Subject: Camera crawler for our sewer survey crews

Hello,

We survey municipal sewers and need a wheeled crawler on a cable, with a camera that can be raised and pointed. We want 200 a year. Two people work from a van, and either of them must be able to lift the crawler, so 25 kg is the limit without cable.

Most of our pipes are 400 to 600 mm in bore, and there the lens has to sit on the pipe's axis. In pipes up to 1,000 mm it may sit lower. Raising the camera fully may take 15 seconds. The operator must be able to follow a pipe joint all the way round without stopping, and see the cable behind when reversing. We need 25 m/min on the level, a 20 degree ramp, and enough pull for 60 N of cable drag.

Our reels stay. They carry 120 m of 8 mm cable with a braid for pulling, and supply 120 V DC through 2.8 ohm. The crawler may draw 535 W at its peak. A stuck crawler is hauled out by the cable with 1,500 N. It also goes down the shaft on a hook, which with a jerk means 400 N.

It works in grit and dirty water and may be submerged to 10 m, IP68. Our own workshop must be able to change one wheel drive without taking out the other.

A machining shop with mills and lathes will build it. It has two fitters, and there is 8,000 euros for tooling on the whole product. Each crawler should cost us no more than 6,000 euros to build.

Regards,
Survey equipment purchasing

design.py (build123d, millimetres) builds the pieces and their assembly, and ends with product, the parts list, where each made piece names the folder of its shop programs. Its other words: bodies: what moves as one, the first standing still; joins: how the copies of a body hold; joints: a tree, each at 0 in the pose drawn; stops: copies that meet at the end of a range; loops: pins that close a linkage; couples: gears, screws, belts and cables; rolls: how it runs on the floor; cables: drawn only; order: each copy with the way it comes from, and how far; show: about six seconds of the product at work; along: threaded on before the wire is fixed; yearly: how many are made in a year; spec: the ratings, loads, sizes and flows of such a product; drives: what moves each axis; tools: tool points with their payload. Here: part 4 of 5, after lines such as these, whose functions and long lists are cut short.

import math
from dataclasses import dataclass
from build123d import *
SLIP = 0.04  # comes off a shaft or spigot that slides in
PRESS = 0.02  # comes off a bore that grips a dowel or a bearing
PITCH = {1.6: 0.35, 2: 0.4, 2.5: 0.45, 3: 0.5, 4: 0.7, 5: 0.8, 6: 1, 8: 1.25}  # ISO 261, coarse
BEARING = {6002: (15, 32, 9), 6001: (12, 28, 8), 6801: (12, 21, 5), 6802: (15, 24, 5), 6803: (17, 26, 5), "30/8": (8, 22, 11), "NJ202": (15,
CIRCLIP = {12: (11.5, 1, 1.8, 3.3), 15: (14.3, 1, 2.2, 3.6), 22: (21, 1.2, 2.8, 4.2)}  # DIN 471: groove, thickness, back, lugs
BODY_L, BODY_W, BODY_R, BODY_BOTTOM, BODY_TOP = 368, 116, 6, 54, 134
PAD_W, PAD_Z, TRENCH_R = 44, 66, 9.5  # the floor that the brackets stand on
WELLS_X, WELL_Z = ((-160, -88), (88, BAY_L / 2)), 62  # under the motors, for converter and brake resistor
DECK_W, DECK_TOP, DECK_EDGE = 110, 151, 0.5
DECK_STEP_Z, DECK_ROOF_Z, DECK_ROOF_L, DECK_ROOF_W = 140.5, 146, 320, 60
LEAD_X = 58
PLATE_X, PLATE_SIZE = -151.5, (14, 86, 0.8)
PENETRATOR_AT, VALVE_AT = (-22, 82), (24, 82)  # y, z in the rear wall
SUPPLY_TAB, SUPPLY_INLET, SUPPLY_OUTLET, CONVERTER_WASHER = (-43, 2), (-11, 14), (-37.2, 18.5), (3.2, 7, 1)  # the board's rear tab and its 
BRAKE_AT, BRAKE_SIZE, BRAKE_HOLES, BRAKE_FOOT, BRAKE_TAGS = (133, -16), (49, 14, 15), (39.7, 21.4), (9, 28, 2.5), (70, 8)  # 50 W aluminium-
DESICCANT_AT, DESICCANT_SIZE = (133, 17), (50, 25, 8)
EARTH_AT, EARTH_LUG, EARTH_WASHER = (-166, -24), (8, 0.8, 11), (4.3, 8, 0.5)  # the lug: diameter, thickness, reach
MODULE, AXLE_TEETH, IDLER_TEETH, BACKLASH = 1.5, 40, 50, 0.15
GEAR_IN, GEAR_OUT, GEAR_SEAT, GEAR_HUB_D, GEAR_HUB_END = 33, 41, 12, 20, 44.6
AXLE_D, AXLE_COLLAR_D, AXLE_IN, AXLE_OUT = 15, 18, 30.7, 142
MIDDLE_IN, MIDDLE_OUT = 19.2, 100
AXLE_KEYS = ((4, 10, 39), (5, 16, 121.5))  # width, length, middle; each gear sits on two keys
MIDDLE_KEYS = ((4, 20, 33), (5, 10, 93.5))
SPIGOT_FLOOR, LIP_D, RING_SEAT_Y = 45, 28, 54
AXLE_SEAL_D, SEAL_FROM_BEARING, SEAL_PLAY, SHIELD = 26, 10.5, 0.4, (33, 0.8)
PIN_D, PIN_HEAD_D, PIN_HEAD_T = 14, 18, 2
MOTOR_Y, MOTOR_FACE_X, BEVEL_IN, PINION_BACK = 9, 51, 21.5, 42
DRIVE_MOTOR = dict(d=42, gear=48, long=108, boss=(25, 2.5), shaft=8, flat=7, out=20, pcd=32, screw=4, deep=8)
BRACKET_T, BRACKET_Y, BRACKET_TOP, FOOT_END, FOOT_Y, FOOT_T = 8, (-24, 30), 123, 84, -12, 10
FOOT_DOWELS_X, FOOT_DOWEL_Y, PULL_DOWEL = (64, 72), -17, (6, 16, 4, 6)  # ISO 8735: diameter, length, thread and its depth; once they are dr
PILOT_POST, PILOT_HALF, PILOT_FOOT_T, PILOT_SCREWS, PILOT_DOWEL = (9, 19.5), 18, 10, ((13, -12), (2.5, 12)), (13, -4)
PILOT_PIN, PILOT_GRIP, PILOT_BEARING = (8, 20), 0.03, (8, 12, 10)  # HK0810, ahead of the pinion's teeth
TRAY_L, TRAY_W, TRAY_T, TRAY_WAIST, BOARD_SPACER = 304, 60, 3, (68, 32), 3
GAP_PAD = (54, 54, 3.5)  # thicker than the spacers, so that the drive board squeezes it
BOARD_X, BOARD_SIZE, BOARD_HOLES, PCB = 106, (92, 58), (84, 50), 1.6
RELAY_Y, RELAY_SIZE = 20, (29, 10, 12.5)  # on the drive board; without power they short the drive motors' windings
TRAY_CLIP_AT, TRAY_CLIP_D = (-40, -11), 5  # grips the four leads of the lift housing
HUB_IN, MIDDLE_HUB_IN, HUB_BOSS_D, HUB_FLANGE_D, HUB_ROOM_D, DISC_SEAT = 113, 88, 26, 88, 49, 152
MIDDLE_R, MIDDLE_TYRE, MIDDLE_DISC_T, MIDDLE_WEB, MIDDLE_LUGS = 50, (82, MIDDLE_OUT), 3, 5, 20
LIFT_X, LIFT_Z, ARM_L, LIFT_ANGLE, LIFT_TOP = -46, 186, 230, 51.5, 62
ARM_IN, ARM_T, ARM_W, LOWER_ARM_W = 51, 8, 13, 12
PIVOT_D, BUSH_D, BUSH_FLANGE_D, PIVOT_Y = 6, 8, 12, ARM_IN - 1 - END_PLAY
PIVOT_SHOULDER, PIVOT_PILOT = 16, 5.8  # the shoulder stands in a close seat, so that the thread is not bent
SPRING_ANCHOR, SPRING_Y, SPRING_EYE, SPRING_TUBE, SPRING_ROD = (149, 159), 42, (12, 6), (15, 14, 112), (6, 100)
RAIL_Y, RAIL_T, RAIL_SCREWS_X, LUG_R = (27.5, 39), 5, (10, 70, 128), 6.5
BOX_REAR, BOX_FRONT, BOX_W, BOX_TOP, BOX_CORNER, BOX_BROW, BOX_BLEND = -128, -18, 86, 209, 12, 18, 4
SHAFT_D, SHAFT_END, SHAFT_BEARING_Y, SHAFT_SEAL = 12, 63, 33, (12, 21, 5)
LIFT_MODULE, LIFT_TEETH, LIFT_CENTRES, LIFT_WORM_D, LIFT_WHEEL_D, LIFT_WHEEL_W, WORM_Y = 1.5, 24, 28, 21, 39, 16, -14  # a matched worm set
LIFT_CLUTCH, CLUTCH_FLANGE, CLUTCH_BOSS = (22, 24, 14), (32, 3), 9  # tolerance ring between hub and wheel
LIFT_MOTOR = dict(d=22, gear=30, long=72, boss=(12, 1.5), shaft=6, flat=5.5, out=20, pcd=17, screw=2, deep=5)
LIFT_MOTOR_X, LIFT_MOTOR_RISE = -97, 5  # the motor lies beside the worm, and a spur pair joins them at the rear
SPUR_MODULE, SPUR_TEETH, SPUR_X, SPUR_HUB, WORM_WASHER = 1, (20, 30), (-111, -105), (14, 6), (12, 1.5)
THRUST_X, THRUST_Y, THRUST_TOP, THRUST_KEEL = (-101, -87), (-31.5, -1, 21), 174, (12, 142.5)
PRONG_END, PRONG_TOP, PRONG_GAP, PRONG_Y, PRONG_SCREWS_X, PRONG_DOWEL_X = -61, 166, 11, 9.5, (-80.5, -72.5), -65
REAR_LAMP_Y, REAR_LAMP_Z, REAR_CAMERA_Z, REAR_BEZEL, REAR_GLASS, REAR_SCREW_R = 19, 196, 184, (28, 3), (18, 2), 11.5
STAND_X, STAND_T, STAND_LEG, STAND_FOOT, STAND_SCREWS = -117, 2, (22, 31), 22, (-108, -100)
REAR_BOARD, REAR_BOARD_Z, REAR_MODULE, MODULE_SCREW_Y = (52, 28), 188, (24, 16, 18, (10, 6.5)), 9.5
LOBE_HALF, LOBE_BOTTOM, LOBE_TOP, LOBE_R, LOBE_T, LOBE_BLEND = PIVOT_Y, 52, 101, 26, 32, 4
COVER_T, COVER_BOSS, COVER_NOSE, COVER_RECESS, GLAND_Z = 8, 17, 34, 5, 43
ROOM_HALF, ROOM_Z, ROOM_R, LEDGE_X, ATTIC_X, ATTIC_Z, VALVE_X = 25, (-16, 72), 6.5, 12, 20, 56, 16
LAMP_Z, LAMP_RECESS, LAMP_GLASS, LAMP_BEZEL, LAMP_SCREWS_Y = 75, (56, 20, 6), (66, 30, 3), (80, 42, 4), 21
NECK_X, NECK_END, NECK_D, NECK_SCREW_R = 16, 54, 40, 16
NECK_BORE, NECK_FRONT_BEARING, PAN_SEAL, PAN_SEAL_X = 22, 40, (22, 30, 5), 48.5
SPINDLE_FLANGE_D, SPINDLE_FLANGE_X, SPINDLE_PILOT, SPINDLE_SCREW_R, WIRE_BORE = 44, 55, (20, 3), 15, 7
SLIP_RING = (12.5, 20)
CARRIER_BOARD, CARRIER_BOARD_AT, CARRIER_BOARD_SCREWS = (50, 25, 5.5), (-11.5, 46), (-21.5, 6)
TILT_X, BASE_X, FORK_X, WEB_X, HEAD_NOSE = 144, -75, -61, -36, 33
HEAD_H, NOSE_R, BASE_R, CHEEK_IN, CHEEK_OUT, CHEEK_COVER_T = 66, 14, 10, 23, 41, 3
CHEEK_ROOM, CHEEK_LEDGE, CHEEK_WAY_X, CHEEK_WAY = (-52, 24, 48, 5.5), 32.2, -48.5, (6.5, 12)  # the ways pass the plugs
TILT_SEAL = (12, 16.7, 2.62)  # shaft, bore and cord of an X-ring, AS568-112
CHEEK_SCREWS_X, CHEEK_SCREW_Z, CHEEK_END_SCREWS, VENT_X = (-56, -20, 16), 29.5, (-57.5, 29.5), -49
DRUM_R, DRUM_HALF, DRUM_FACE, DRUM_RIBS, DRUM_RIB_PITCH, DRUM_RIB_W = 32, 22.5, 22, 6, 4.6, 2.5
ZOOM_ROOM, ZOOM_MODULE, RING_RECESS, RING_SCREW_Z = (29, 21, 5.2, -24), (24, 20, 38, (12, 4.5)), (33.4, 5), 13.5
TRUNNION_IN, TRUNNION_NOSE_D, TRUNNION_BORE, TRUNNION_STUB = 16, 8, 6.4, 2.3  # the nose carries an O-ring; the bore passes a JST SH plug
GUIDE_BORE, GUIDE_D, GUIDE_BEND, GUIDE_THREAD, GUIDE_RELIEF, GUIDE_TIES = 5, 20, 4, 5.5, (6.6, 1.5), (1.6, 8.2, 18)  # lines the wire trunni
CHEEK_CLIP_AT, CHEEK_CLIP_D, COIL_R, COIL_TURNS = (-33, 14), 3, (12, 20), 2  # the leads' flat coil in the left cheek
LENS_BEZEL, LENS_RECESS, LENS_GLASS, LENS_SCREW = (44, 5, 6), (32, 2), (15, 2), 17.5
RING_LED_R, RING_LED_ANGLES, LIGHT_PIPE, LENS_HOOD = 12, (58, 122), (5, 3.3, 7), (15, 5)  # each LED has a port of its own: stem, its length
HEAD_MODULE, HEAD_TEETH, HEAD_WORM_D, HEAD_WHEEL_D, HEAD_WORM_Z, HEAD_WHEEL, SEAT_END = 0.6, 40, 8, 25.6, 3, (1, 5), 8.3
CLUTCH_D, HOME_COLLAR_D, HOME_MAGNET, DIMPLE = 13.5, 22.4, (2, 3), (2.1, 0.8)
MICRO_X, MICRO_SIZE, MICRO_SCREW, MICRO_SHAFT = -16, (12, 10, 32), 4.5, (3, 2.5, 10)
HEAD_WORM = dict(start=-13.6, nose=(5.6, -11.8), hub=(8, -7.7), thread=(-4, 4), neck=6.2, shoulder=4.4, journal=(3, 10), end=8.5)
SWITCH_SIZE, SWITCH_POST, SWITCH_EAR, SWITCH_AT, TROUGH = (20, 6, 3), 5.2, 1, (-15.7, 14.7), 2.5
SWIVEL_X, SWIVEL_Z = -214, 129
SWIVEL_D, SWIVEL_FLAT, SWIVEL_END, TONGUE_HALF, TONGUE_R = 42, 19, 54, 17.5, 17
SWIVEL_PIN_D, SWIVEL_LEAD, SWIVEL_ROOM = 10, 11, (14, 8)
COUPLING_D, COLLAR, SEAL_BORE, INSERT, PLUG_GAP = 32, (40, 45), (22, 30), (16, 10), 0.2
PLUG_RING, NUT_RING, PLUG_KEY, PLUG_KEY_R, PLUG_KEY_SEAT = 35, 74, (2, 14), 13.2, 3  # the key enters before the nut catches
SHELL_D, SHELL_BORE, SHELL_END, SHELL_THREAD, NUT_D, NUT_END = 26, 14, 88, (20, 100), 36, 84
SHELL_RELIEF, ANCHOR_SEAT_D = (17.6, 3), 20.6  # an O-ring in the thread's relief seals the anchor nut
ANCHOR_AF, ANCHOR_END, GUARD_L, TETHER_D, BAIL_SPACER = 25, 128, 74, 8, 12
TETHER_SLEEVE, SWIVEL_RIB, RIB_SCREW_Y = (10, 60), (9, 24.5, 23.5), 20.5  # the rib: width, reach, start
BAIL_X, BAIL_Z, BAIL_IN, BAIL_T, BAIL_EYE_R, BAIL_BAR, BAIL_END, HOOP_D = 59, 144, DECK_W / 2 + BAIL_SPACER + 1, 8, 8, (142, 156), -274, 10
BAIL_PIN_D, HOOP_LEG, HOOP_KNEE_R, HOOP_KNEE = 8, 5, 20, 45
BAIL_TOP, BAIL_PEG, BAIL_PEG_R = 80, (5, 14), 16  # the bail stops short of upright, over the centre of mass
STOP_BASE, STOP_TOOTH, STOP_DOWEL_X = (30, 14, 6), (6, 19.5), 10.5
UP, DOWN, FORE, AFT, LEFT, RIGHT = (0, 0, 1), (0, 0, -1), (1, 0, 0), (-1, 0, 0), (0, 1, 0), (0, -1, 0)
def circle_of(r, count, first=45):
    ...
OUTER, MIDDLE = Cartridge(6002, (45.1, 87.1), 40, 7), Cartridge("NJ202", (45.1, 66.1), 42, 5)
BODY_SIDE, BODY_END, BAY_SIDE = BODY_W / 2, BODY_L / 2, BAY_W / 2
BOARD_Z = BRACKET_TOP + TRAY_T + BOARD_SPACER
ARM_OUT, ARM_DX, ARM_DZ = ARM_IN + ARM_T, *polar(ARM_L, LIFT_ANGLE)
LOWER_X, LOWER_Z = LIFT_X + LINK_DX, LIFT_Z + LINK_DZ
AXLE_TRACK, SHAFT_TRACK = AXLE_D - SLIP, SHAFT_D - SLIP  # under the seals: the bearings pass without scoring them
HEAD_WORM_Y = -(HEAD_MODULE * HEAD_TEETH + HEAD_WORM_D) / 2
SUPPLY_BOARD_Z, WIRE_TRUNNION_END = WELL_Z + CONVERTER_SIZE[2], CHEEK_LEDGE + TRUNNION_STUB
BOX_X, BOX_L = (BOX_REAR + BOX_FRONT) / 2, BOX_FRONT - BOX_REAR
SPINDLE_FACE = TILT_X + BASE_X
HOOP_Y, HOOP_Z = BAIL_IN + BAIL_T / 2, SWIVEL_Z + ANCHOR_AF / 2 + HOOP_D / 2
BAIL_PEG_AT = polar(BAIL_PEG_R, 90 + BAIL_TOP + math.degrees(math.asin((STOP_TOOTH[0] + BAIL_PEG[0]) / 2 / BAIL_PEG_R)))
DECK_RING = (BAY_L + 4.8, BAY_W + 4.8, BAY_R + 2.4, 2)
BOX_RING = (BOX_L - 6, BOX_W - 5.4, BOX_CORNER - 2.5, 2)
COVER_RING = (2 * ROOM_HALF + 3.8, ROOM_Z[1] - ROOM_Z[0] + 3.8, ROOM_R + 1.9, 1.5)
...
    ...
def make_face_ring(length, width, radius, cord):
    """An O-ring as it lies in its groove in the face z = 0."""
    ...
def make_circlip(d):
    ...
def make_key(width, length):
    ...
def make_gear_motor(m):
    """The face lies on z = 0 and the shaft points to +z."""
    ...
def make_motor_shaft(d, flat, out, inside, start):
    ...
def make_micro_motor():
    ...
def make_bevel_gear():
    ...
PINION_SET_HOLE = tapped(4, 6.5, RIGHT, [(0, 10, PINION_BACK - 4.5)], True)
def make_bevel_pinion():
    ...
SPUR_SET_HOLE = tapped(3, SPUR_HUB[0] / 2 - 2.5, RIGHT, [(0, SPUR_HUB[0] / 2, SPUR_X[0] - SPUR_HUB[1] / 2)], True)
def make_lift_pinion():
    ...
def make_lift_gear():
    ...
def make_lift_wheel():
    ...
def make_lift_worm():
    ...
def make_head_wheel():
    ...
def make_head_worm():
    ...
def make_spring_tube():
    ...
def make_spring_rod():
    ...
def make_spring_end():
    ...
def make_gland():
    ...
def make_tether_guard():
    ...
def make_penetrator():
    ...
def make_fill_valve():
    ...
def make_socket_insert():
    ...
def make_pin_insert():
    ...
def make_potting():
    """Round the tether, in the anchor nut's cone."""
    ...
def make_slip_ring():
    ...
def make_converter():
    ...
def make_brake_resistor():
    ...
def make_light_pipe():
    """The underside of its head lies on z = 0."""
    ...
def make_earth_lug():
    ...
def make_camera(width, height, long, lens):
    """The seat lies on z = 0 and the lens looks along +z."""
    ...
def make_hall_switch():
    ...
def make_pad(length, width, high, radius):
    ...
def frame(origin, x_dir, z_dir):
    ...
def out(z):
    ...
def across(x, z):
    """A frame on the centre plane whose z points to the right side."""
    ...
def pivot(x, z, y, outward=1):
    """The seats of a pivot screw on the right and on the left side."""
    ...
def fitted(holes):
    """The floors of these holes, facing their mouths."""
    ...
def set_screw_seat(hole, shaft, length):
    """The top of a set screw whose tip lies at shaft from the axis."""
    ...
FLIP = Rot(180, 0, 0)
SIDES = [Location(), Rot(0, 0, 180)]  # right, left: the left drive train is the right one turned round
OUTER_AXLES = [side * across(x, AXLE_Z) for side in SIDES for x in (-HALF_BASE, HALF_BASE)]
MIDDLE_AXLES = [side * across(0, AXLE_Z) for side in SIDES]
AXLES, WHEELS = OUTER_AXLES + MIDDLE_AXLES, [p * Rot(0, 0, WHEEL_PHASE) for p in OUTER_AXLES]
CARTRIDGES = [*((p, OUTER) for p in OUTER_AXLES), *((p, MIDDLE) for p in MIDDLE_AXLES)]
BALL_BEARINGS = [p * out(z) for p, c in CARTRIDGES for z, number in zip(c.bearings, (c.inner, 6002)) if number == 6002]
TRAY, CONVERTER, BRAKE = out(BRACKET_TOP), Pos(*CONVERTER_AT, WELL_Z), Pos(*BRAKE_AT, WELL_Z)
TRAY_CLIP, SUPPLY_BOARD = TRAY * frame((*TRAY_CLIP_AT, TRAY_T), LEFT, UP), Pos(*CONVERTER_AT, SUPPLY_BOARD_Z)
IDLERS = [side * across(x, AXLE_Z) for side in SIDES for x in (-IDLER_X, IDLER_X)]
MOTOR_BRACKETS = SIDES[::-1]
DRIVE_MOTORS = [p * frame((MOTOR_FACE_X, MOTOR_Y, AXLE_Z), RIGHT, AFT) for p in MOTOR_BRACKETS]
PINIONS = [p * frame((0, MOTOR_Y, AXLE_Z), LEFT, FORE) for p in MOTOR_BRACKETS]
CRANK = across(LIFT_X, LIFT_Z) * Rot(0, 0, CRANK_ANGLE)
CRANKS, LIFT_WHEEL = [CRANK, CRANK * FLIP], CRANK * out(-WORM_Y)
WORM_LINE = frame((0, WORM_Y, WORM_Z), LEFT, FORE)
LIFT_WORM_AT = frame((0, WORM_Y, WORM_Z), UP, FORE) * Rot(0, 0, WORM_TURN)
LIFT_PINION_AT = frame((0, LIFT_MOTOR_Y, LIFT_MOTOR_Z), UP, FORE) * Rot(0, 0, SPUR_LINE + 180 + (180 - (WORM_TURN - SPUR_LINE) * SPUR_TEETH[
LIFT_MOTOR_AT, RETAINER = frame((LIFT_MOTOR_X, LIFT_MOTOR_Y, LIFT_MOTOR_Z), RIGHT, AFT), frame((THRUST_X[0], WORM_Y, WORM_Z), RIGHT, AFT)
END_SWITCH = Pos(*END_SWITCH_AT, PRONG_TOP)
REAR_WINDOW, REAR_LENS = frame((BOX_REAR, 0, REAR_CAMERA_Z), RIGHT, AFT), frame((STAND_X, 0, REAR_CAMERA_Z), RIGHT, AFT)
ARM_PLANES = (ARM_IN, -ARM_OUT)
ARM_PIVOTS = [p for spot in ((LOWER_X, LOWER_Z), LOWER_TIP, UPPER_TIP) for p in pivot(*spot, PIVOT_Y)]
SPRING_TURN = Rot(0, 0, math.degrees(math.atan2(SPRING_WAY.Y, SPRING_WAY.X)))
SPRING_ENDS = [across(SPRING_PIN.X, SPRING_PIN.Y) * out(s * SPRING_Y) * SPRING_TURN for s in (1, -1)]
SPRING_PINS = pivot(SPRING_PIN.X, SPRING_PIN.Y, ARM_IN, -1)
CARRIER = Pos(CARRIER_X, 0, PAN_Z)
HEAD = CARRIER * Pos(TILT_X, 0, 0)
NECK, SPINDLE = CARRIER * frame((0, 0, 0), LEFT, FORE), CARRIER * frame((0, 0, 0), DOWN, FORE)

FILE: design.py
LAMP_SEAT, LAMP_WINDOW = (CARRIER * frame((x, 0, LAMP_Z), LEFT, FORE) for x in (LAMP_FLOOR, LOBE_T))
CARRIER_BOARD_SEAT = CARRIER * frame((LEDGE_X, *CARRIER_BOARD_AT), UP, AFT)
WORM_SETS = [CARRIER * Location(PAN_SET), HEAD * Location(TILT_SET)]
HEAD_WORMS = [p * frame((0, HEAD_WORM_Y, HEAD_WORM_Z), LEFT, FORE) for p in WORM_SETS]
CHEEKS = [HEAD * frame((0, 0, 0), FORE, way) for way in (RIGHT, LEFT)]
HEAD_BOARD_SEAT = HEAD * frame((HEAD_BOARD_X, 0, 0), RIGHT, AFT)
RING_SEAT, LENS_WINDOW = (HEAD * frame((x, 0, 0), LEFT, FORE) for x in (RING_X, DRUM_FACE))
SWIVEL = frame((SWIVEL_X, 0, SWIVEL_Z), UP, AFT)
BAIL_STOPS = [side * across(s * BAIL_X, BAIL_Z) * out(DECK_W / 2) for side, s in zip(SIDES, (1, -1))]

if __name__ == "__main__":
    cap = {size: make_cap_screw(*size) for size in [(1.6, 4), (2, 5), (2, 6), (2, 8), (2, 10), (2.5, 4), (2.5, 10), (3, 6), (3, 8), (3, 10), (3, 12), (3, 16), (3, 20), (4, 6), (4, 10), (4, 12), (4, 14), (4, 16), (4, 20), (5, 14), (5, 16), (5, 25), (8, 20)]}
    button = {size: make_button_screw(*size) for size in [(2.5, 8), (3, 20), (4, 6), (6, 12)]}
    sunk = {size: make_sunk_screw(*size) for size in [(2.5, 10), (3, 8), (3, 10), (4, 10), (4, 12)]}
    inner, outer = ({number: make(number) for number in BEARING} for make in (make_inner_ring, make_outer_ring))
    circlip = {d: make_circlip(d) for d in CIRCLIP}
    key = {size[:2]: make_key(*size[:2]) for size in AXLE_KEYS + MIDDLE_KEYS + SHAFT_KEYS + (CLUTCH_KEY,)}
    housing, middle_housing, gear_guard = make_axle_housing(), make_middle_housing(), make_gear_guard()
    axle_seal, middle_seal = (make_lip_seal(AXLE_TRACK, AXLE_SEAL_D, c.seal) for c in (OUTER, MIDDLE))
    outer_axle, middle_axle, axle_gear, idler_gear, idler_pin = make_axle(), make_middle_axle(), make_axle_gear(), make_idler_gear(), make_idler_pin()
    bevel_gear, bevel_pinion, motor_bracket, drive_motor = make_bevel_gear(), make_bevel_pinion(), make_motor_bracket(), make_gear_motor(DRIVE_MOTOR)
    drive_shaft, lift_motor_shaft = (make_motor_shaft(m["shaft"], m["flat"], m["out"], m["deep"] - 0.1, m["boss"][1] + 3) for m in (DRIVE_MOTOR, LIFT_MOTOR))
    wheel_hub, hub_disc, large_tyre, middle_hub, middle_tyre = make_wheel_hub(), make_hub_disc(), make_tyre(), make_middle_hub(), make_middle_tyre()
    upper_arm, lower_arm, bush, spring_tube, spring_rod = make_upper_arm(), make_lower_arm(), make_bush(), make_spring_tube(), make_spring_rod()
    head_wheel, head_worm, motor_mount, micro_motor, micro_shaft = make_head_wheel(), make_head_worm(), make_motor_mount(), make_micro_motor(), make_motor_shaft(*MICRO_SHAFT, 3.9, 1.5)
    hall_switch, gland, fill_valve, cheek_cover, bail_bar = make_hall_switch(), make_gland(), make_fill_valve(), make_cheek_cover(), make_bail_bar()
    worm_steady, home_collar, penetrator, magnet = make_worm_steady(), make_home_collar(), make_penetrator(), make_disc(2.95, 2)
    middle_disc, bail_stop = make_middle_disc(), make_bail_stop()

    assembly = Compound(children=[
        Location() * make_body(),  # Body-1
        *[p * housing for p in OUTER_AXLES],  # Axle housing
        *[p * middle_housing for p in MIDDLE_AXLES],  # Middle housing
        *[p * seat * cap[4, 12] for p in AXLES for seat in seats(HOUSING_HOLES)],  # Housing screw
        *[p * out(RING_SEAT_Y) * make_o_ring(OUTER.spigot - 3, 2) for p in OUTER_AXLES],  # Housing O-ring
        *[p * out(RING_SEAT_Y) * make_o_ring(MIDDLE.spigot - 3, 2) for p in MIDDLE_AXLES],  # Middle O-ring
        *[p * out(OUTER.seal_z + OUTER.seal) * turn * axle_seal for p in OUTER_AXLES for turn in (FLIP, Location())],  # Axle seal
        *[p * out(MIDDLE.seal_z + MIDDLE.seal) * turn * middle_seal for p in MIDDLE_AXLES for turn in (FLIP, Location())],  # Middle seal
        *[p * out(c.nose + 0.1) * make_sleeve(AXLE_D + 0.1, *SHIELD) for p, c in CARTRIDGES],  # Grit shield
        *[p * outer[6002] for p in BALL_BEARINGS],  # Axle bearing outer ring
        *[p * inner[6002] for p in BALL_BEARINGS],  # Axle bearing inner ring
        *[p * out(MIDDLE.bearings[0]) * outer[MIDDLE.inner] for p in MIDDLE_AXLES],  # Roller bearing outer ring
        *[p * out(MIDDLE.bearings[0]) * inner[MIDDLE.inner] for p in MIDDLE_AXLES],  # Roller bearing inner ring
        *[p * outer_axle for p in WHEELS],  # Axle
        *[p * middle_axle for p in MIDDLE_AXLES],  # Middle axle
        *[p * axle_gear for p in WHEELS + MIDDLE_AXLES],  # Axle gear
        *[p * Rot(0, 0, turn) * Location(key_seat(GEAR_SEAT, *AXLE_KEYS[0][::2])) * key[AXLE_KEYS[0][:2]] for p in WHEELS for turn in (0, 180)],  # Gear key
        *[p * Location(key_seat(AXLE_D, *AXLE_KEYS[1][::2])) * key[AXLE_KEYS[1][:2]] for p in WHEELS],  # Wheel key
        *[p * Rot(0, 0, turn) * Location(key_seat(GEAR_SEAT, *MIDDLE_KEYS[0][::2])) * key[MIDDLE_KEYS[0][:2]] for p in MIDDLE_AXLES for turn in (0, 180)],  # Bevel gear key
        *[p * Location(key_seat(AXLE_D, *MIDDLE_KEYS[1][::2])) * key[MIDDLE_KEYS[1][:2]] for p in MIDDLE_AXLES],  # Middle wheel key
        *[p * out(GEAR_IN - 0.05) * FLIP * circlip[12] for p in WHEELS],  # Gear circlip
        *[p * out(BEVEL_IN - 0.05) * FLIP * circlip[12] for p in MIDDLE_AXLES],  # Gear circlip
        *[p * idler_pin for p in IDLERS],  # Idler pin

        *[p * out(RING_SEAT_Y) * make_o_ring(PIN_D - 3, 2) for p in IDLERS],  # Idler O-ring
        *[p * Rot(0, 0, 180 / IDLER_TEETH) * idler_gear for p in IDLERS],  # Idler gear
        *[p * out(GEAR_IN) * outer[6001] for p in IDLERS],  # Idler bearing outer ring
        *[p * out(GEAR_IN) * inner[6001] for p in IDLERS],  # Idler bearing inner ring
        *[p * out(GEAR_IN - 0.05) * FLIP * circlip[12] for p in IDLERS],  # Idler circlip
        *[p * out(MOTOR_Y) * bevel_gear for p in MIDDLE_AXLES],  # Bevel gear
        *[p * bevel_pinion for p in PINIONS],  # Bevel pinion
        *[p * set_screw_seat(PINION_SET_HOLE[0], DRIVE_MOTOR["flat"] - DRIVE_MOTOR["shaft"] / 2, 6) * make_set_screw(4, 6) for p in PINIONS],  # Pinion set screw
        *[p * out(MOTOR_FACE_X - DRIVE_MOTOR["out"] - 1) * FLIP * make_dowel(*PILOT_PIN) for p in PINIONS],  # Pinion pilot
        *[p * out(PILOT_POST[1]) * FLIP * make_sleeve(PILOT_BEARING[0] + SLIP, *PILOT_BEARING[1:]) for p in PINIONS],  # Pilot bearing
        Location() * make_pilot_block(),  # Pilot block-1
        *[seat * cap[4, 16] for seat in seats(PILOT_SCREW_HOLES)],  # Pilot block screw
        *[Pos(spot) * make_dowel(4, 16) for spot in turned_round([PILOT_DOWEL], PAD_Z - 6)],  # Pilot block dowel
        *[p * drive_motor for p in DRIVE_MOTORS],  # Drive motor
        *[p * drive_shaft for p in DRIVE_MOTORS],  # Drive motor shaft
        *[p * motor_bracket for p in MOTOR_BRACKETS],  # Motor bracket
        *[p * seat * cap[4, 14] for p in MOTOR_BRACKETS for seat in seats(MOTOR_SCREW_HOLES)],  # Drive motor screw
        *[p * seat * cap[4, 16] for p in MOTOR_BRACKETS for seat in seats(FOOT_HOLES)],  # Motor bracket screw
        *[p * Pos(x, y, PAD_Z + FOOT_T - PULL_DOWEL[1]) * make_pull_dowel() for p in MOTOR_BRACKETS for x, y in FOOT_DOWELS],  # Motor bracket dowel
        *[p * wheel_hub for p in WHEELS],  # Wheel hub
        *[p * large_tyre for p in WHEELS],  # Tyre
        *[p * hub_disc for p in WHEELS],  # Hub disc
        *[p * seat * sunk[4, 12] for p in WHEELS for seat in seats(DISC_SCREW_HOLES)],  # Hub disc screw
        *[p * out(DISC_SEAT) * cap[8, 20] for p in WHEELS],  # Wheel screw
        *[p * middle_hub for p in MIDDLE_AXLES],  # Middle hub
        *[p * middle_tyre for p in MIDDLE_AXLES],  # Middle tyre
        *[p * out(MIDDLE_OUT) * middle_disc for p in MIDDLE_AXLES],  # Middle disc
        *[p * out(MIDDLE_OUT) * seat * sunk[3, 8] for p in MIDDLE_AXLES for seat in seats(MIDDLE_DISC_HOLES)],  # Middle disc screw
        *[p * out(MIDDLE_OUT + MIDDLE_DISC_T) * button[6, 12] for p in MIDDLE_AXLES],  # Middle wheel screw
        CONVERTER * make_converter(),  # Converter-1
        SUPPLY_BOARD * make_supply_board(),  # Supply board-1
        *[SUPPLY_BOARD * Pos(x, y, PCB) * make_sleeve(*CONVERTER_WASHER) for x, y in CONVERTER_POINTS],  # Converter washer
        *[SUPPLY_BOARD * Pos(x, y, PCB + CONVERTER_WASHER[2]) * button[3, 20] for x, y in CONVERTER_POINTS],  # Converter screw
        BRAKE * make_brake_resistor(),  # Brake resistor-1
        *[BRAKE * Pos(x, y, BRAKE_FOOT[2]) * cap[3, 6] for x, y in BRAKE_POINTS],  # Brake resistor screw
        Pos(*EARTH_AT, PAD_Z) * make_sleeve(*EARTH_WASHER),  # Earth lock washer-1
        Pos(*EARTH_AT, PAD_Z + EARTH_WASHER[2]) * make_earth_lug(),  # Earth lug-1
        Pos(*EARTH_AT, PAD_Z + EARTH_WASHER[2] + EARTH_LUG[1]) * cap[4, 6],  # Earth screw-1
        Pos(*DESICCANT_AT, WELL_Z) * make_pad(*DESICCANT_SIZE, 4),  # Body desiccant-1
        TRAY * make_board_tray(),  # Board tray-1
        *[TRAY * seat * cap[3, 8] for seat in seats(TRAY_SCREW_HOLES)],  # Tray screw
        *[p * gear_guard for p in SIDES],  # Gear guard
        TRAY_CLIP * make_p_clip(TRAY_CLIP_D),  # Tray clip-1
        TRAY * seats(TRAY_CLIP_HOLES)[0] * out(CLIP_HEIGHT) * button[4, 6],  # Clip screw-1
        TRAY * Pos(BOARD_X, 0, TRAY_T) * make_pad(*GAP_PAD, 1),  # Gap pad-1
        Pos(BOARD_X, 0, BOARD_Z) * make_drive_board(),  # Drive board-1
        *[Pos(BOARD_X, s * RELAY_Y, BOARD_Z + PCB) * make_pad(*RELAY_SIZE, 0.5) for s in (-1, 1)],  # Motor relay
        Pos(-BOARD_X, 0, BOARD_Z) * make_control_board(),  # Control board-1
        *[TRAY * seat * out(BOARD_SPACER + PCB) * cap[3, 8] for seat in seats(TRAY_POST_HOLES)],  # Board screw
        frame((-BODY_END, *PENETRATOR_AT), LEFT, AFT) * penetrator,  # Penetrator-1
        frame((-BODY_END, *VALVE_AT), LEFT, AFT) * fill_valve,  # Fill valve-1
        out(BODY_TOP) * make_face_ring(*DECK_RING),  # Deck O-ring-1
        Location() * make_deck(),  # Deck-1
        *[seat * cap[4, 20] for seat in seats(DECK_SCREW_HOLES)],  # Deck screw
        *[seat * cap[4, 10] for seat in seats(NOSE_SCREW_HOLES)],  # Nose screw
        Pos(PLATE_X, 0, DECK_TOP) * make_rating_plate(),  # Rating plate-1
        Pos(LEAD_X, 0, DECK_TOP) * gland,  # Gland-1
        Location() * make_thrust_block(),  # Thrust block-1
        *[seat * cap[4, 20] for seat in seats(PRONG_HOLES)],  # Block screw
        *[Pos(spot) * make_dowel(3, 10) for spot in PRONG_POINTS([PRONG_DOWEL_X], DECK_ROOF_Z)],  # Block dowel
        LIFT_MOTOR_AT * make_gear_motor(LIFT_MOTOR),  # Lift motor-1
        LIFT_PINION_AT * out(LIFT_MOTOR_X) * Rot(0, 180, 0) * lift_motor_shaft,  # Lift motor shaft-1
        *[seat * cap[2, 8] for seat in seats(LIFT_MOTOR_HOLES)],  # Lift motor screw
        LIFT_PINION_AT * make_lift_pinion(),  # Lift pinion-1
        LIFT_PINION_AT * set_screw_seat(SPUR_SET_HOLE[0], LIFT_MOTOR["flat"] - LIFT_MOTOR["shaft"] / 2, 4) * make_set_screw(3, 4),  # Lift pinion set screw-1
        LIFT_WORM_AT * make_worm_shaft(),  # Worm shaft-1
        LIFT_WORM_AT * make_lift_worm(),  # Lift worm-1
        LIFT_WORM_AT * frame((0, 0, WORM_PIN_X), UP, FORE) * make_spring_pin(),  # Worm pin-1
        LIFT_WORM_AT * make_lift_gear(),  # Lift gear-1
        WORM_LINE * out(SPUR_X[0]) * FLIP * make_sleeve(4.3, *WORM_WASHER),  # Worm washer-1
        WORM_LINE * out(SPUR_X[0] - WORM_WASHER[1]) * FLIP * cap[4, 10],  # Worm screw-1
        WORM_LINE * out(THRUST_X[0]) * outer["30/8"],  # Worm bearing outer ring-1
        WORM_LINE * out(THRUST_X[0]) * inner["30/8"],  # Worm bearing inner ring-1
        RETAINER * make_bearing_retainer(),  # Bearing retainer-1
        *[RETAINER * seat * button[2.5, 8] for seat in seats(RETAINER_HOLES)],  # Bearing retainer screw
        Location() * make_lift_steady(),  # Lift steady-1
        *[seat * cap[3, 20] for seat in seats(LIFT_STEADY_SCREW_HOLES)],  # Lift steady screw
        END_SWITCH * hall_switch,  # Hall switch-1
        END_SWITCH * out(SWITCH_POST + SWITCH_EAR) * cap[2, 10],  # Switch screw-1
        Location() * make_camera_bracket(),  # Camera bracket-1
        *[seat * cap[3, 6] for seat in seats(STAND_FOOT_HOLES)],  # Camera bracket screw
        REAR_LENS * out(-STAND_T) * make_camera(*REAR_MODULE),  # Rear camera-1
        frame((STAND_X, 0, REAR_BOARD_Z), RIGHT, AFT) * make_rear_lamp_board(),  # Rear lamp board-1
        *[REAR_LENS * Pos(s * MODULE_SCREW_Y, 0, PCB) * cap[2, 8] for s in (-1, 1)],  # Rear camera screw
        Location() * make_lift_housing(),  # Lift housing-1
        Pos(BOX_X, 0, DECK_TOP) * FLIP * make_face_ring(*BOX_RING),  # Lift housing O-ring-1
        *[seat * cap[4, 16] for seat in seats(BOX_SCREW_HOLES)],  # Lift housing screw
        *[Pos(spot) * out(-4) * make_dowel(3, 8) for spot in BOX_DOWELS],  # Lift housing dowel
        *[frame((BOX_REAR, s * REAR_LAMP_Y, REAR_LAMP_Z), LEFT, FORE) * make_disc(9.95, 3) for s in (-1, 1)],  # Rear lamp lens
        REAR_WINDOW * make_face_ring(*REAR_RING),  # Rear window O-ring-1
        REAR_WINDOW * make_disc(*REAR_GLASS),  # Rear window-1
        REAR_WINDOW * make_rear_bezel(),  # Rear bezel-1
        *[REAR_WINDOW * seat * cap[2, 6] for seat in seats(REAR_BEZEL_HOLES)],  # Rear bezel screw
        CRANK * make_lift_shaft(),  # Lift shaft-1
        *[CRANK * Location(key_seat(SHAFT_D, width, z)) * key[width, length] for width, length, z in SHAFT_KEYS],  # Lift key
        CRANK * Location(key_seat(SHAFT_D, *CLUTCH_KEY[::2])) * key[CLUTCH_KEY[:2]],  # Clutch key-1
        LIFT_WHEEL * make_clutch_hub(),  # Clutch hub-1
        LIFT_WHEEL * set_screw_seat(CLUTCH_HUB_HOLES[0], SHAFT_D / 2, 5) * make_set_screw(4, 5),  # Clutch hub set screw-1
        *[LIFT_WHEEL * seat * magnet for seat in fitted(END_MAGNET_SEATS)],  # End magnet
        LIFT_WHEEL * out(-LIFT_WHEEL_W / 2) * make_sleeve(LIFT_CLUTCH[0] - PRESS, LIFT_CLUTCH[1] + PRESS, LIFT_CLUTCH[2]),  # Lift clutch ring-1
        LIFT_WHEEL * make_lift_wheel(),  # Lift wheel-1
        LIFT_WHEEL * out(-LIFT_WHEEL_W / 2 - 0.05) * FLIP * circlip[22],  # Clutch circlip-1
        *[p * out(SHAFT_BEARING_Y) * outer[6801] for p in CRANKS],  # Lift bearing outer ring
        *[p * out(SHAFT_BEARING_Y) * inner[6801] for p in CRANKS],  # Lift bearing inner ring
        *[p * out(BOX_W / 2 - SHAFT_SEAL[2]) * make_twin_seal(SHAFT_TRACK, *SHAFT_SEAL[1:]) for p in CRANKS],  # Lift seal
        *[p * out(BOX_W / 2 + 0.05) * make_sleeve(SHAFT_D + 0.2, 26, 0.5) for p in CRANKS],  # Thrust washer
        CRANKS[0] * make_right_crank(),  # Right crank-1
        CRANKS[1] * make_left_crank(),  # Left crank-1
        *[p * seats(CLAMP_HOLE(s))[0] * cap[5, 16] for p, s in zip(CRANKS, (1, -1))],  # Crank clamp screw
        *[p * seat * sunk[4, 12] for p in CRANKS for seat in seats(CRANK_LAP_HOLES)],  # Arm screw
        *[across(LIFT_X, LIFT_Z) * Rot(0, 0, LIFT_ANGLE) * out(z) * upper_arm for z in ARM_PLANES],  # Upper arm
        *[across(LOWER_X, LOWER_Z) * Rot(0, 0, LIFT_ANGLE) * out(z) * lower_arm for z in ARM_PLANES],  # Lower arm
        *[p * seat * bush for p in ARM_PIVOTS for seat in (out(ARM_IN - PIVOT_Y) * FLIP, out(ARM_OUT - PIVOT_Y))],  # Pivot bush
        *[p * out(-PIVOT_PILOT) * make_shoulder_screw(PIVOT_D, PIVOT_SHOULDER, 5, 8) for p in ARM_PIVOTS],  # Pivot screw
        Location() * make_right_bracket(),  # Right bracket-1
        Location() * make_left_bracket(),  # Left bracket-1
        *[seat * sunk[4, 10] for s in (-1, 1) for seat in seats(RAIL_SCREW_HOLES(s))],  # Side bracket screw
        *[across(*SPRING_ANCHOR) * out(s * SPRING_Y) * SPRING_TURN * spring_tube for s in (1, -1)],  # Gas spring tube
        *[p * spring_rod for p in SPRING_ENDS],  # Gas spring rod
        *[p * make_spring_end() for p in SPRING_ENDS],  # Gas spring end
        *[p * make_shoulder_screw(PIVOT_D, 6, 5, 8) for p in pivot(*SPRING_ANCHOR, RAIL_Y[1])],  # Spring anchor screw
        *[p * make_shoulder_screw(PIVOT_D, 12, 5, 8) for p in SPRING_PINS],  # Spring pin screw
        *[p * make_sleeve(PIVOT_D + 0.2, 10, 6) for p in SPRING_PINS],  # Spring spacer
        CARRIER * make_carrier(),  # Carrier-1
        CARRIER * make_carrier_cover(),  # Carrier cover-1
        CARRIER * frame((0, 0, ROOM_MIDDLE), LEFT, AFT) * make_face_ring(*COVER_RING),  # Carrier O-ring-1
        *[CARRIER * seat * cap[5, 25] for seat in seats(COVER_BOLT_HOLES)],  # Carrier bolt
        *[CARRIER * seat * cap[3, 10] for seat in seats(COVER_SCREW_HOLES)],  # Carrier screw
        CARRIER * frame((-COVER_BOSS, 0, GLAND_Z), LEFT, AFT) * gland,  # Gland-2
        CARRIER * Pos(VALVE_X, 0, LOBE_TOP) * fill_valve,  # Fill valve-2
        CARRIER * frame((ATTIC_X, -13, ATTIC_Z + 8), LEFT, AFT) * make_pad(18, 12, 6, 3),  # Head desiccant-1
        CARRIER_BOARD_SEAT * make_carrier_board(),  # Carrier board-1
        *[CARRIER_BOARD_SEAT * Pos(x, 0, PCB) * cap[2, 5] for x in CARRIER_BOARD_SCREWS],  # Carrier board screw
        LAMP_SEAT * make_lamp_board(),  # Lamp board-1
        *[LAMP_SEAT * Pos(s * LAMP_SCREWS_Y, 0, PCB) * cap[2, 6] for s in (-1, 1)],  # Lamp board screw
        LAMP_WINDOW * make_face_ring(*LAMP_RING),  # Lamp O-ring-1
        LAMP_WINDOW * make_pad(*LAMP_GLASS, LAMP_GLASS[1] / 2),  # Lamp window-1
        LAMP_WINDOW * make_lamp_bezel(),  # Lamp bezel-1
        *[LAMP_WINDOW * seat * button[2.5, 8] for seat in seats(LAMP_BEZEL_HOLES)],  # Lamp bezel screw
        NECK * make_neck(),  # Neck-1
        NECK * out(NECK_X + 3.4) * make_o_ring(NECK_D - 3, 2),  # Neck O-ring-1
        *[CARRIER * seat * sunk[3, 10] for seat in seats(NECK_SCREW_HOLES)],  # Neck screw
        NECK * out(NECK_X) * outer[6802],  # Rear pan bearing outer ring-1
        NECK * out(NECK_X) * inner[6802],  # Rear pan bearing inner ring-1
        NECK * out(NECK_FRONT_BEARING) * outer[6803],  # Front pan bearing outer ring-1
        NECK * out(NECK_FRONT_BEARING) * inner[6803],  # Front pan bearing inner ring-1
        NECK * out(PAN_SEAL_X) * make_twin_seal(*PAN_SEAL),  # Pan seal-1
        SPINDLE * make_spindle(),  # Spindle-1
        SPINDLE * out(NECK_X - 0.05) * FLIP * circlip[15],  # Spindle circlip-1
        SPINDLE * out(SPINDLE_FACE + SPINDLE_PILOT[1] - SLIP_RING[1]) * make_slip_ring(),  # Slip ring-1
        *[p * head_wheel for p in WORM_SETS],  # Head wheel
        *[p * out(HEAD_WHEEL[0]) * make_sleeve(SHAFT_D - PRESS, CLUTCH_D + PRESS, HEAD_WHEEL[1] - HEAD_WHEEL[0]) for p in WORM_SETS],  # Clutch ring
        *[p * home_collar for p in WORM_SETS],  # Home collar
        *[p * fitted(HOME_COLLAR_HOLES)[0] * make_disc(HOME_MAGNET[0] - 0.05, HOME_MAGNET[1]) for p in WORM_SETS],  # Home magnet
        *[p * set_screw_seat(HOME_COLLAR_HOLES[1], SHAFT_D / 2 - DIMPLE[1], 5) * make_set_screw(2, 5) for p in WORM_SETS],  # Collar set screw
        *[p * head_worm for p in HEAD_WORMS],  # Head worm
        *[p * set_screw_seat(HEAD_WORM_SET_HOLE[0], MICRO_SHAFT[1] - MICRO_SHAFT[0] / 2, 3) * make_set_screw(2, 3) for p in HEAD_WORMS],  # Head worm set screw
        *[p * out(HEAD_WORM["end"]) * FLIP * make_dowel(*HEAD_WORM["journal"]) for p in HEAD_WORMS],  # Head worm journal
        *[p * out(MICRO_X) * micro_motor for p in HEAD_WORMS],  # Head motor
        *[p * out(MICRO_X) * micro_shaft for p in HEAD_WORMS],  # Head motor shaft
        *[p * motor_mount for p in WORM_SETS],  # Motor mount
        *[p * seat * cap[1.6, 4] for p in WORM_SETS for seat in seats(MICRO_SCREW_HOLES)],  # Head motor screw
        *[p * seat * cap[2.5, 10] for p in WORM_SETS for seat in seats(MOUNT_SCREW_HOLES)],  # Motor mount screw
        *[p * worm_steady for p in WORM_SETS],  # Worm steady
        *[p * seat * cap[2, 10] for p in WORM_SETS for seat in seats(STEADY_SCREW_HOLES)],  # Steady screw
        *[p * Pos(SWITCH_AT) * hall_switch for p in WORM_SETS],  # Hall switch
        *[p * Pos(*SWITCH_AT, SWITCH_POST + SWITCH_EAR) * cap[2, 10] for p in WORM_SETS],  # Switch screw
        HEAD * make_head_base(),  # Head base-1
        HEAD * frame((BASE_X, 0, 0), LEFT, AFT) * make_face_ring(*FLANGE_RING),  # Flange O-ring-1
        *[HEAD * seat * cap[3, 12] for seat in seats(FLANGE_SCREW_HOLES)],  # Flange screw

        *[HEAD * seat * cap[3, 16] for seat in seats(BASE_SCREW_HOLES)],  # Head base screw
        HEAD * make_fork(),  # Fork-1
        HEAD * frame((FORK_X, 0, 0), LEFT, AFT) * make_face_ring(*BASE_RING),  # Fork O-ring-1
        HEAD * Pos(VENT_X, 0, HEAD_H / 2) * make_sleeve(4.1, 7, 1),  # Vent seal-1
        HEAD * Pos(VENT_X, 0, HEAD_H / 2 + 1) * button[4, 6],  # Vent screw-1
        HEAD * frame((WEB_X, 0, 0), LEFT, FORE) * cap[2.5, 4],  # Tilt stop screw-1
        HEAD_BOARD_SEAT * make_head_board(),  # Head board-1
        *[HEAD_BOARD_SEAT * Pos(x, y, PCB) * cap[2, 5] for x, y in HEAD_BOARD_POINTS],  # Head board screw
        *[p * out(CHEEK_OUT) * cheek_cover for p in CHEEKS],  # Cheek cover
        *[p * Pos(CHEEK_MIDDLE, 0, CHEEK_OUT) * make_face_ring(*CHEEK_RING) for p in CHEEKS],  # Cheek O-ring
        *[p * out(CHEEK_OUT) * seat * button[2.5, 8] for p in CHEEKS for seat in seats(CHEEK_COVER_HOLES)],  # Cheek screw
        *[p * out(TILT_BEARING_Y) * outer[6801] for p in CHEEKS],  # Tilt bearing outer ring
        *[p * out(TILT_BEARING_Y) * inner[6801] for p in CHEEKS],  # Tilt bearing inner ring
        *[p * out((CHEEK_IN + 1 + TILT_BEARING_Y) / 2) * make_x_ring(*TILT_SEAL[::2]) for p in CHEEKS],  # Tilt seal
        HEAD * make_drum(),  # Drum-1
        *[p * out((TRUNNION_IN + TRUNNION_STEP) / 2) * make_o_ring(TRUNNION_NOSE_D, 1.5) for p in CHEEKS],  # Trunnion O-ring
        CHEEKS[0] * make_drive_trunnion(),  # Drive trunnion-1
        CHEEKS[1] * make_wire_trunnion(),  # Wire trunnion-1
        CHEEKS[1] * out(CHEEK_LEDGE + 0.05) * circlip[12],  # Trunnion circlip-1
        CHEEKS[1] * make_wire_guide(),  # Wire guide-1
        HEAD * frame((CHEEK_CLIP_AT[0], CHEEK_LEDGE, CHEEK_CLIP_AT[1]), DOWN, LEFT) * make_p_clip(CHEEK_CLIP_D),  # Cheek clip-1
        HEAD * seats(CHEEK_CLIP_HOLES)[0] * out(CLIP_HEIGHT) * button[4, 6],  # Clip screw-2
        RING_SEAT * make_camera(*ZOOM_MODULE),  # Zoom camera-1
        RING_SEAT * make_ring_lamp_board(),  # Ring lamp board-1
        *[RING_SEAT * Pos(s * MODULE_SCREW_Y, 0, PCB) * cap[2, 6] for s in (-1, 1)],  # Zoom camera screw
        *[RING_SEAT * Pos(0, s * RING_SCREW_Z, PCB) * cap[2, 6] for s in (-1, 1)],  # Ring lamp screw
        LENS_WINDOW * make_face_ring(*LENS_RING),  # Lens O-ring-1
        RING_SEAT * out((PCB + RING_RECESS[1] - LENS_HOOD[1]) / 2) * make_sleeve(ZOOM_MODULE[3][0], *LENS_HOOD),  # Lens hood-1
        LENS_WINDOW * seats(LENS_PORTS)[0] * make_disc(LENS_GLASS[0] - 0.05, LENS_GLASS[1]),  # Lens window-1
        *[LENS_WINDOW * seat * make_light_pipe() for seat in seats(LENS_PORTS[1:])],  # Light pipe
        LENS_WINDOW * make_lens_bezel(),  # Lens bezel-1
        *[LENS_WINDOW * seat * sunk[2.5, 10] for seat in seats(LENS_SCREW_HOLES)],  # Lens bezel screw
        Location() * make_clevis(),  # Clevis-1
        *[seat * cap[5, 14] for seat in seats(CLEVIS_SCREW_HOLES)],  # Clevis screw
        SWIVEL * make_swivel(),  # Swivel-1
        *[SWIVEL * seat * cap[3, 6] for seat in seats(RIB_HOLES)],  # Rib screw
        *[p * make_shoulder_screw(SWIVEL_PIN_D, 10, 8, 8) for p in pivot(SWIVEL_X, SWIVEL_Z, TONGUE_HALF)],  # Swivel screw
        SWIVEL * out(SEAL_BORE[1]) * make_pin_insert(),  # Pin insert-1
        SWIVEL * frame((-TONGUE_R, 0, SWIVEL_LEAD), LEFT, AFT) * penetrator,  # Penetrator-2
        SWIVEL * out(SEAL_BORE[1] + PLUG_GAP) * make_socket_insert(),  # Socket insert-1
        SWIVEL * make_plug_shell(),  # Plug shell-1
        SWIVEL * Pos(PLUG_KEY_R, 0, COLLAR[0] + PLUG_KEY_SEAT - PLUG_KEY[1]) * make_dowel(*PLUG_KEY),  # Plug dowel-1
        SWIVEL * out(PLUG_RING) * make_o_ring(SEAL_BORE[0] - 3, 2),  # Plug O-ring-1
        SWIVEL * out(NUT_RING) * make_o_ring(SHELL_D - 3, 2),  # Nut O-ring-1
        SWIVEL * out(SHELL_END + SHELL_RELIEF[1] / 2) * make_o_ring(17, 2),  # Anchor O-ring-1
        SWIVEL * make_coupling_nut(),  # Coupling nut-1
        SWIVEL * Rot(0, 0, 30) * make_anchor_nut(),  # Anchor nut-1
        SWIVEL * make_potting(),  # Potting-1
        SWIVEL * out(ANCHOR_END) * make_tether_guard(),  # Tether guard-1
        SWIVEL * out(ANCHOR_END + GUARD_L) * make_sleeve(TETHER_D, *TETHER_SLEEVE),  # Tether sleeve-1
        *[across(BAIL_X, BAIL_Z) * out(z) * bail_bar for z in (BAIL_IN, -BAIL_IN - BAIL_T)],  # Bail bar
        Pos(BAIL_END, 0, HOOP_Z) * make_hoop(),  # Hoop-1
        *[p * make_shoulder_screw(BAIL_PIN_D, 10, 6, 20) for p in pivot(BAIL_X, BAIL_Z, DECK_W / 2 + BAIL_SPACER)],  # Bail screw
        *[p * bail_stop for p in BAIL_STOPS],  # Bail stop
        *[p * Pos(s * STOP_DOWEL_X, 0, -7) * make_dowel(4, 12) for p, s in zip(BAIL_STOPS, (-1, 1))],  # Bail stop dowel
        *[p * make_dowel(*BAIL_PEG) for p in pivot(BAIL_X + BAIL_PEG_AT[0], BAIL_Z + BAIL_PEG_AT[1], BAIL_IN + BAIL_T, -1)],  # Bail peg
    ])


# ---------------------------------------------------------------- product: pieces
ALU, SHEET_ALU, STAINLESS, FREE_STAINLESS, GEAR_STEEL = "aluminium 6061-T6", "aluminium 5052-H32", "stainless steel 304", "stainless steel 303", "alloy steel 42CrMo4"
WET_STEEL, SHAFT_STEEL = "stainless steel 316", "stainless steel 420"
RED, BLACK, BRIGHT, BLUE = "#b3122f anodised aluminium", "#141416 anodised aluminium", "aluminium", "#1787c9 plastic"


def made(material, finish, *names, **more):
    return {name: {"folder": name.lower().replace(" ", "_"), "material": material, "finish": finish, **more} for name in names}


def standard(what, *names):
    return {name: {"bought": what, **({"finish": "stainless steel"} if what.startswith("ISO") else {})} for name in names}


def bearing(number, name):
    return standard(f"BEARING {number}", f"{name} bearing inner ring", f"{name} bearing outer ring")


def unit(what, material, finish, grams, *names, **more):
    return {name: {"bought": what, "material": material, "finish": finish, "grams": grams, **more} for name in names}


def thread(male, d, z0, z1, pitch=None, at=(0, 0)):
    return {"male": male, "d": d, "pitch": pitch or PITCH[d], "from": [*at, z0], "to": [*at, z1]}


def side_threads(holes):
    return [{"male": False, "d": h.d, "pitch": h.pitch, "from": list(h.at), "to": [0, h.at[1] - h.depth, h.at[2]]} for h in holes]


def face_threads(m):
    return [thread(False, m["screw"], 0, -m["deep"], at=p) for p in circle_of(m["pcd"] / 2, 4)]


def face_ring(ring, name):
    length, width, radius, cord = ring
    bore = (2 * (length + width) - (8 - 2 * math.pi) * radius) / math.pi - cord
    return unit(f"O-ring {bore:.0f} x {cord}, NBR 70", "rubber NBR", "black rubber", round((bore + cord) * cord**2 / 330, 2), name)


def lip_seal(wide, grams, name):
    return unit(f"rotary shaft seal {AXLE_D} x {AXLE_SEAL_D} x {wide}, pressure type TCV with supported lip, 3 bar, stainless spring, nbr", "rubber", "black rubber", grams, name)


def twin_seal(size, grams, name):
    return unit("rotary shaft seal {} x {} x {}, PTFE, two opposed lips, 5 bar each way".format(*size), "PTFE", "black plastic", grams, name)


def parallel_key(size, name, material="steel C45"):
    return unit("parallel key DIN6885 A {0} x {0} x {1}, {2}".format(*size, material), material, "bright steel", round(size[0] ** 2 * size[1] / 135, 1), name)


def shaft_clip(d, *names):
    return unit(f"shaft circlip DIN 471 {d} x {CIRCLIP[d][1]}", "spring steel", "blackened spring steel", round(d / 24, 2), *names, flexible=True)


def shoulder_screw(d, length, size, long, name):
    grams = round(d * d * (length + 10 + long / 2) / 170, 1)
    return unit(f"low head shoulder screw {d} x {length}, M{size} x {long}, A2-70", STAINLESS, "stainless steel", grams, name, threads=[thread(True, size, -1, -long)])


def glass(what, grams, name):
    return unit(what, "glass", "clear", grams, name)


DRIVE_UNIT = "planetary gear motor 42 mm, 24 V 80 W, 66:1, 102 rpm, 5.5 N m, encoder"
LIFT_UNIT = "planetary gear motor 22 mm, 24 V 6 W, 231:1, 35 rpm, 0.8 N m, ball bearings for 130 N radial, encoder"
HEAD_UNIT = "micro metal gear motor N20 high power, 12 V 2 W, 210:1, 160 rpm, 0.06 N m, encoder"
GAS_SPRING = "gas spring with eyes 6/15, stroke 80, length 208, 50 N"
WORM_BEARING = "double-row angular contact ball bearing 30/8-2RS, 8 x 22 x 11, C0 2.6 kN"
ROLLER_BEARING = "cylindrical roller bearing NJ202, 15 x 35 x 11, C0 10.2 kN"
CAMERA_THREADS = [thread(False, 2, 0, -6, at=(s * MODULE_SCREW_Y, 0)) for s in (-1, 1)]
PIECES = {
    **made(ALU, RED, "Body", "Carrier", "Carrier cover", "Head base", "Fork", "Cheek cover", "Drum", "Clevis"),
    **made(ALU, RED, "Swivel", threads=[thread(False, COUPLING_D, SWIVEL_END, COLLAR[1], 1.5)]),
    **made(ALU, BLACK, "Deck", "Lift housing", "Rear bezel", "Right bracket", "Left bracket", "Lamp bezel", "Lens bezel", "Bail stop"),
    **made(ALU, BRIGHT, "Axle housing", "Middle housing", "Motor bracket", "Pilot block", "Wheel hub", "Hub disc", "Middle hub", "Thrust block", "Right crank", "Left crank"),
    **made(ALU, BRIGHT, "Upper arm", "Lower arm", "Neck", "Home collar"),
    **made(SHEET_ALU, BRIGHT, "Rating plate", "Camera bracket", "Board tray", "Middle disc"),
    **made(SHAFT_STEEL, "stainless steel", "Axle", "Middle axle", "Lift shaft", "Spindle", "Drive trunnion"),  # hardened and ground under the seals
    **made(SHAFT_STEEL, "stainless steel", "Wire trunnion", threads=[thread(False, PULLER_THREAD[0], WIRE_TRUNNION_END, WIRE_TRUNNION_END - PULLER_THREAD[2], PULLER_THREAD[1])]),
    **made(FREE_STAINLESS, "stainless steel", "Idler pin", "Clutch hub"),
    **made(STAINLESS, "stainless steel", "Bearing retainer"),
    **made(FREE_STAINLESS, "stainless steel", "Plug shell", threads=[thread(True, SHELL_THREAD[0], SHELL_THREAD[1], SHELL_END + SHELL_RELIEF[1], 1.5)]),
    **made(FREE_STAINLESS, "stainless steel", "Coupling nut", threads=[thread(True, COUPLING_D, COLLAR[1], SWIVEL_END - 1, 1.5)]),
    **made(FREE_STAINLESS, "stainless steel", "Anchor nut", threads=[thread(False, SHELL_THREAD[0], SHELL_END + SHELL_RELIEF[1], SHELL_THREAD[1], 1.5)]),
    **made(STAINLESS, "polished stainless steel", "Bail bar", "Hoop"),
    **made(GEAR_STEEL, "blackened steel", "Axle gear", "Idler gear", "Worm shaft"),
    **made("phosphor bronze", "bronze", "Lift steady"),
    **made("brass C360", "brass", "Motor mount", "Worm steady"),
    **made("acetal (POM)", "white plastic", "Wire guide", threads=[thread(True, PULLER_THREAD[0], WIRE_TRUNNION_END - GUIDE_THREAD, WIRE_TRUNNION_END - GUIDE_RELIEF[1], PULLER_THREAD[1])]),
    **made("PA12", "white plastic", "Gear guard"),
    **made("rubber NR", "black rubber", "Tyre", "Middle tyre"),
    **made("FR4", "green", "Supply board", "Drive board", "Control board", "Carrier board", "Head board"),
    **made("FR4", "white", "Rear lamp board", "Lamp board", "Ring lamp board"),
    **unit(DRIVE_UNIT, "steel", "grey zinc steel", 690, "Drive motor", threads=face_threads(DRIVE_MOTOR)),
    **unit(DRIVE_UNIT, "steel C45", "steel", 12, "Drive motor shaft"),
    **unit(LIFT_UNIT, "steel", "grey zinc steel", 130, "Lift motor", threads=face_threads(LIFT_MOTOR)),
    **unit(LIFT_UNIT, "steel C45", "steel", 5, "Lift motor shaft"),
    **unit(HEAD_UNIT, "steel", "zinc steel", 10.5, "Head motor", threads=[thread(False, 1.6, 0, -2.2, at=(s * MICRO_SCREW, 0)) for s in (-1, 1)]),
    **unit(HEAD_UNIT, "steel", "steel", 0.8, "Head motor shaft"),
    **unit("straight bevel gear, module 1.5, 40 teeth, hardened, bore 12 with two keyways", "steel C45", "blackened steel", 126, "Bevel gear"),
    **unit("straight bevel pinion, module 1.5, 20 teeth, hardened, D bore 8", "steel C45", "blackened steel", 57, "Bevel pinion", threads=side_threads(PINION_SET_HOLE)),
    **unit("spur gear, module 1, 30 teeth, 6 wide, D bore 8", "steel C45", "blackened steel", 33, "Lift gear"),
    **unit("spur pinion, module 1, 20 teeth, 6 wide, D bore 6", "steel C45", "blackened steel", 19, "Lift pinion", threads=side_threads(SPUR_SET_HOLE)),
    **unit("worm of a matched set, module 1.5, one start, centres 28, bore 10, case-hardened 58 HRC and ground", "case-hardening steel 16MnCr5", "ground steel", 38, "Lift worm"),
    **unit("throated worm wheel of a matched set, module 1.5, 24 teeth, centres 28, CuSn12Ni, bored 24", "phosphor bronze", "bronze", 80, "Lift wheel"),
    **unit("worm of a matched set, module 0.6, one start, centres 16, bore 3, case-hardened 58 HRC and ground", "case-hardening steel 16MnCr5", "ground steel", 4.7, "Head worm",
           threads=side_threads(HEAD_WORM_SET_HOLE)),
    **unit("throated worm wheel of a matched set, module 0.6, 40 teeth, centres 16, CuSn12Ni, bored 13.5", "phosphor bronze", "bronze", 11.5, "Head wheel"),
    **unit("slotted spring pin ISO 8752 3 x 16, heavy duty, 6.32 kN", "spring steel", "oiled spring steel", 0.52, "Worm pin", flexible=True),
    **unit("hardened dowel pin 3 m6 x 10, steel, ISO 8734", "hardened steel, 60 HRC", "ground steel", 0.55, "Head worm journal"),
    **unit("pull dowel ISO 8735 6 m6 x 16 with M4 thread and air flat", "hardened steel, 60 HRC", "ground steel", 2.8, "Motor bracket dowel",
           threads=[thread(False, PULL_DOWEL[2], PULL_DOWEL[1], PULL_DOWEL[1] - PULL_DOWEL[3])]),
    **unit(ROLLER_BEARING, "bearing steel 100Cr6", "steel", 12, "Roller bearing inner ring"), **unit(ROLLER_BEARING, "bearing steel 100Cr6", "steel", 36, "Roller bearing outer ring"),
    **unit("drawn cup needle bearing HK0810, 8 x 12 x 10", "bearing steel 100Cr6", "steel", 3, "Pilot bearing"),
    **unit("hardened dowel pin ISO 8734 8 x 20, 60 HRC", "bearing steel 100Cr6", "steel", 7.9, "Pinion pilot"),
    **unit(WORM_BEARING, "bearing steel 100Cr6", "steel", 6, "Worm bearing inner ring"), **unit(WORM_BEARING, "bearing steel 100Cr6", "steel", 14, "Worm bearing outer ring"),
    **unit(GAS_SPRING, "mild steel S235", "black paint", 60, "Gas spring tube"),
    **unit(GAS_SPRING, "steel C35", "chrome", 21, "Gas spring rod"),
    **unit(GAS_SPRING, "zinc", "black paint", 7, "Gas spring end"),
    **unit("isolated DC-DC converter, half brick, 66 to 160 V in, 24 V 500 W out, baseplate cooled, solder pins, negative enable logic", "aluminium", "black plastic", 115, "Converter"),
    **unit("aluminium-clad wirewound resistor 4.7 ohm 50 W, solder tags", "aluminium", "#c9a23a anodised aluminium", 32, "Brake resistor"),
    **unit("washer 3.2 x 7 x 1, A2", STAINLESS, "stainless steel", 0.24, "Converter washer"),
    **unit("nylon P-clip 5 mm, 10 wide, M4, black", "pa6", "black plastic", 0.6, "Tray clip", flexible=True),
    **unit("nylon P-clip 3 mm, 10 wide, M4, black", "pa6", "black plastic", 0.5, "Cheek clip", flexible=True),
    **unit("toothed lock washer DIN 6797 A 4.3, A2", STAINLESS, "stainless steel", 0.1, "Earth lock washer"),
    **unit("crimp ring terminal DIN 46234 4-1, tinned", "copper", "tin", 0.6, "Earth lug"),
    **unit("camera module 2 MP, M12 lens with motor focus, digital zoom, 12 V 2 W, UART control", "ABS", "black plastic", 25, "Zoom camera", threads=CAMERA_THREADS),
    **unit("camera module 1 MP, wide angle, 12 V 1 W", "ABS", "black plastic", 12, "Rear camera", threads=CAMERA_THREADS),
    **unit("capsule slip ring 12.5 mm, 12 ways, 2 A, gold contacts", "ABS", "black plastic", 9, "Slip ring"),
    **unit("tolerance ring 12 x 13.5 x 4, slips at 2 N m", "stainless spring steel", "stainless steel", 0.3, "Clutch ring"),
    **unit("tolerance ring 22 x 24 x 14, slips at 18 N m", "stainless spring steel", "stainless steel", 2.5, "Lift clutch ring"),
    **unit("thermal gap pad 54 x 54 x 3.5, ultra-soft, 3 W/m K, self-adhesive", "silicone", "grey rubber", 26, "Gap pad"),
    **unit("low-profile power relay, 24 V DC coil, changeover contact 10 A, 29 x 10 x 12.5", "PBT-GF30", "black plastic", 9, "Motor relay"),
    **unit("bonded seal M4, 4.1 x 7 x 1, stainless and NBR", "rubber NBR", "black rubber", 0.2, "Vent seal"),
    **unit("Hall switch with lead, 3.3 V, 3 mT, on a post for one screw", "ABS", "black plastic", 1, "Hall switch"),
    **unit("socket insert 16 mm with key lug, 12 floating gold contacts, 250 V 5 A", "PBT-GF30", "black plastic", 4, "Socket insert"),
    **unit("pin insert 16 mm with key lug, 12 gold contacts, 250 V 5 A", "PBT-GF30", "black plastic", 4, "Pin insert"),
    **unit("brass cable gland M16 x 1.5 with O-ring, cable 5 to 9 mm, IP68", "brass", "nickel-plated", 26, "Gland", threads=[thread(True, 16, 0, -6, 1.5)]),
    **unit("cable gland M16 x 1.5 with spiral bend guard, cable 5 to 9 mm, IP68", STAINLESS, "stainless steel", 48, "Tether guard", threads=[thread(True, 16, 0, -6, 1.5)]),
    **unit("potted cable penetrator M10 x 1 with O-ring, cable 6 mm", STAINLESS, "stainless steel", 9, "Penetrator", threads=[thread(True, 10, 0, -10, 1)]),
    **unit("gas fill valve M8 x 1 with O-ring and cap", "brass", "nickel-plated", 7, "Fill valve", threads=[thread(True, 8, 0, -6, 1)]),
    **unit("epoxy potting compound", "epoxy resin", "black plastic", 3, "Potting"),
    **unit("silica gel bag 10 g, self-adhesive", "silica gel", "white", 10, "Body desiccant"),
    **unit("silica gel bag 1 g, self-adhesive", "silica gel", "white", 1, "Head desiccant"),
    **glass("toughened glass window 15 x 2", 0.9, "Lens window"),
    **unit("panel light pipe 5 mm, flat head 7 x 2, clear", "PC", "clear", 0.17, "Light pipe"),
    **unit("foam ring 12 x 15 x 5, black, closed cell", "foam", "black rubber", 0.05, "Lens hood"),
    **glass("toughened glass window 66 x 30 x 3", 13.4, "Lamp window"),
    **glass("toughened glass window 18 x 2", 1.3, "Rear window"),
    **glass("glass LED lens 10 x 3", 0.6, "Rear lamp lens"),
    **unit("flanged plain bush 6 x 8 x 4, flange 12, plastic", "filled pa6 with solid lubricant", "dark grey plastic", 0.22, "Pivot bush"),
    **unit("PTFE washer 12.2 x 26 x 0.5", "PTFE", "white plastic", 0.45, "Thrust washer"),
    **unit("PTFE washer 15.1 x 33 x 0.8", "PTFE", "white plastic", 1.2, "Grit shield"),
    **unit("washer 4.3 x 12 x 1.5, A2", STAINLESS, "stainless steel", 1.2, "Worm washer"),
    **unit("spacer sleeve 6.2 x 10 x 6", "aluminium", "aluminium", 0.8, "Spring spacer"),
    **unit("heat-shrink sleeve with adhesive, 10 x 60", "polyolefin", BLUE, 2, "Tether sleeve"),
    **shoulder_screw(PIVOT_D, PIVOT_SHOULDER, 5, 8, "Pivot screw"), **shoulder_screw(PIVOT_D, 6, 5, 8, "Spring anchor screw"), **shoulder_screw(PIVOT_D, 12, 5, 8, "Spring pin screw"),
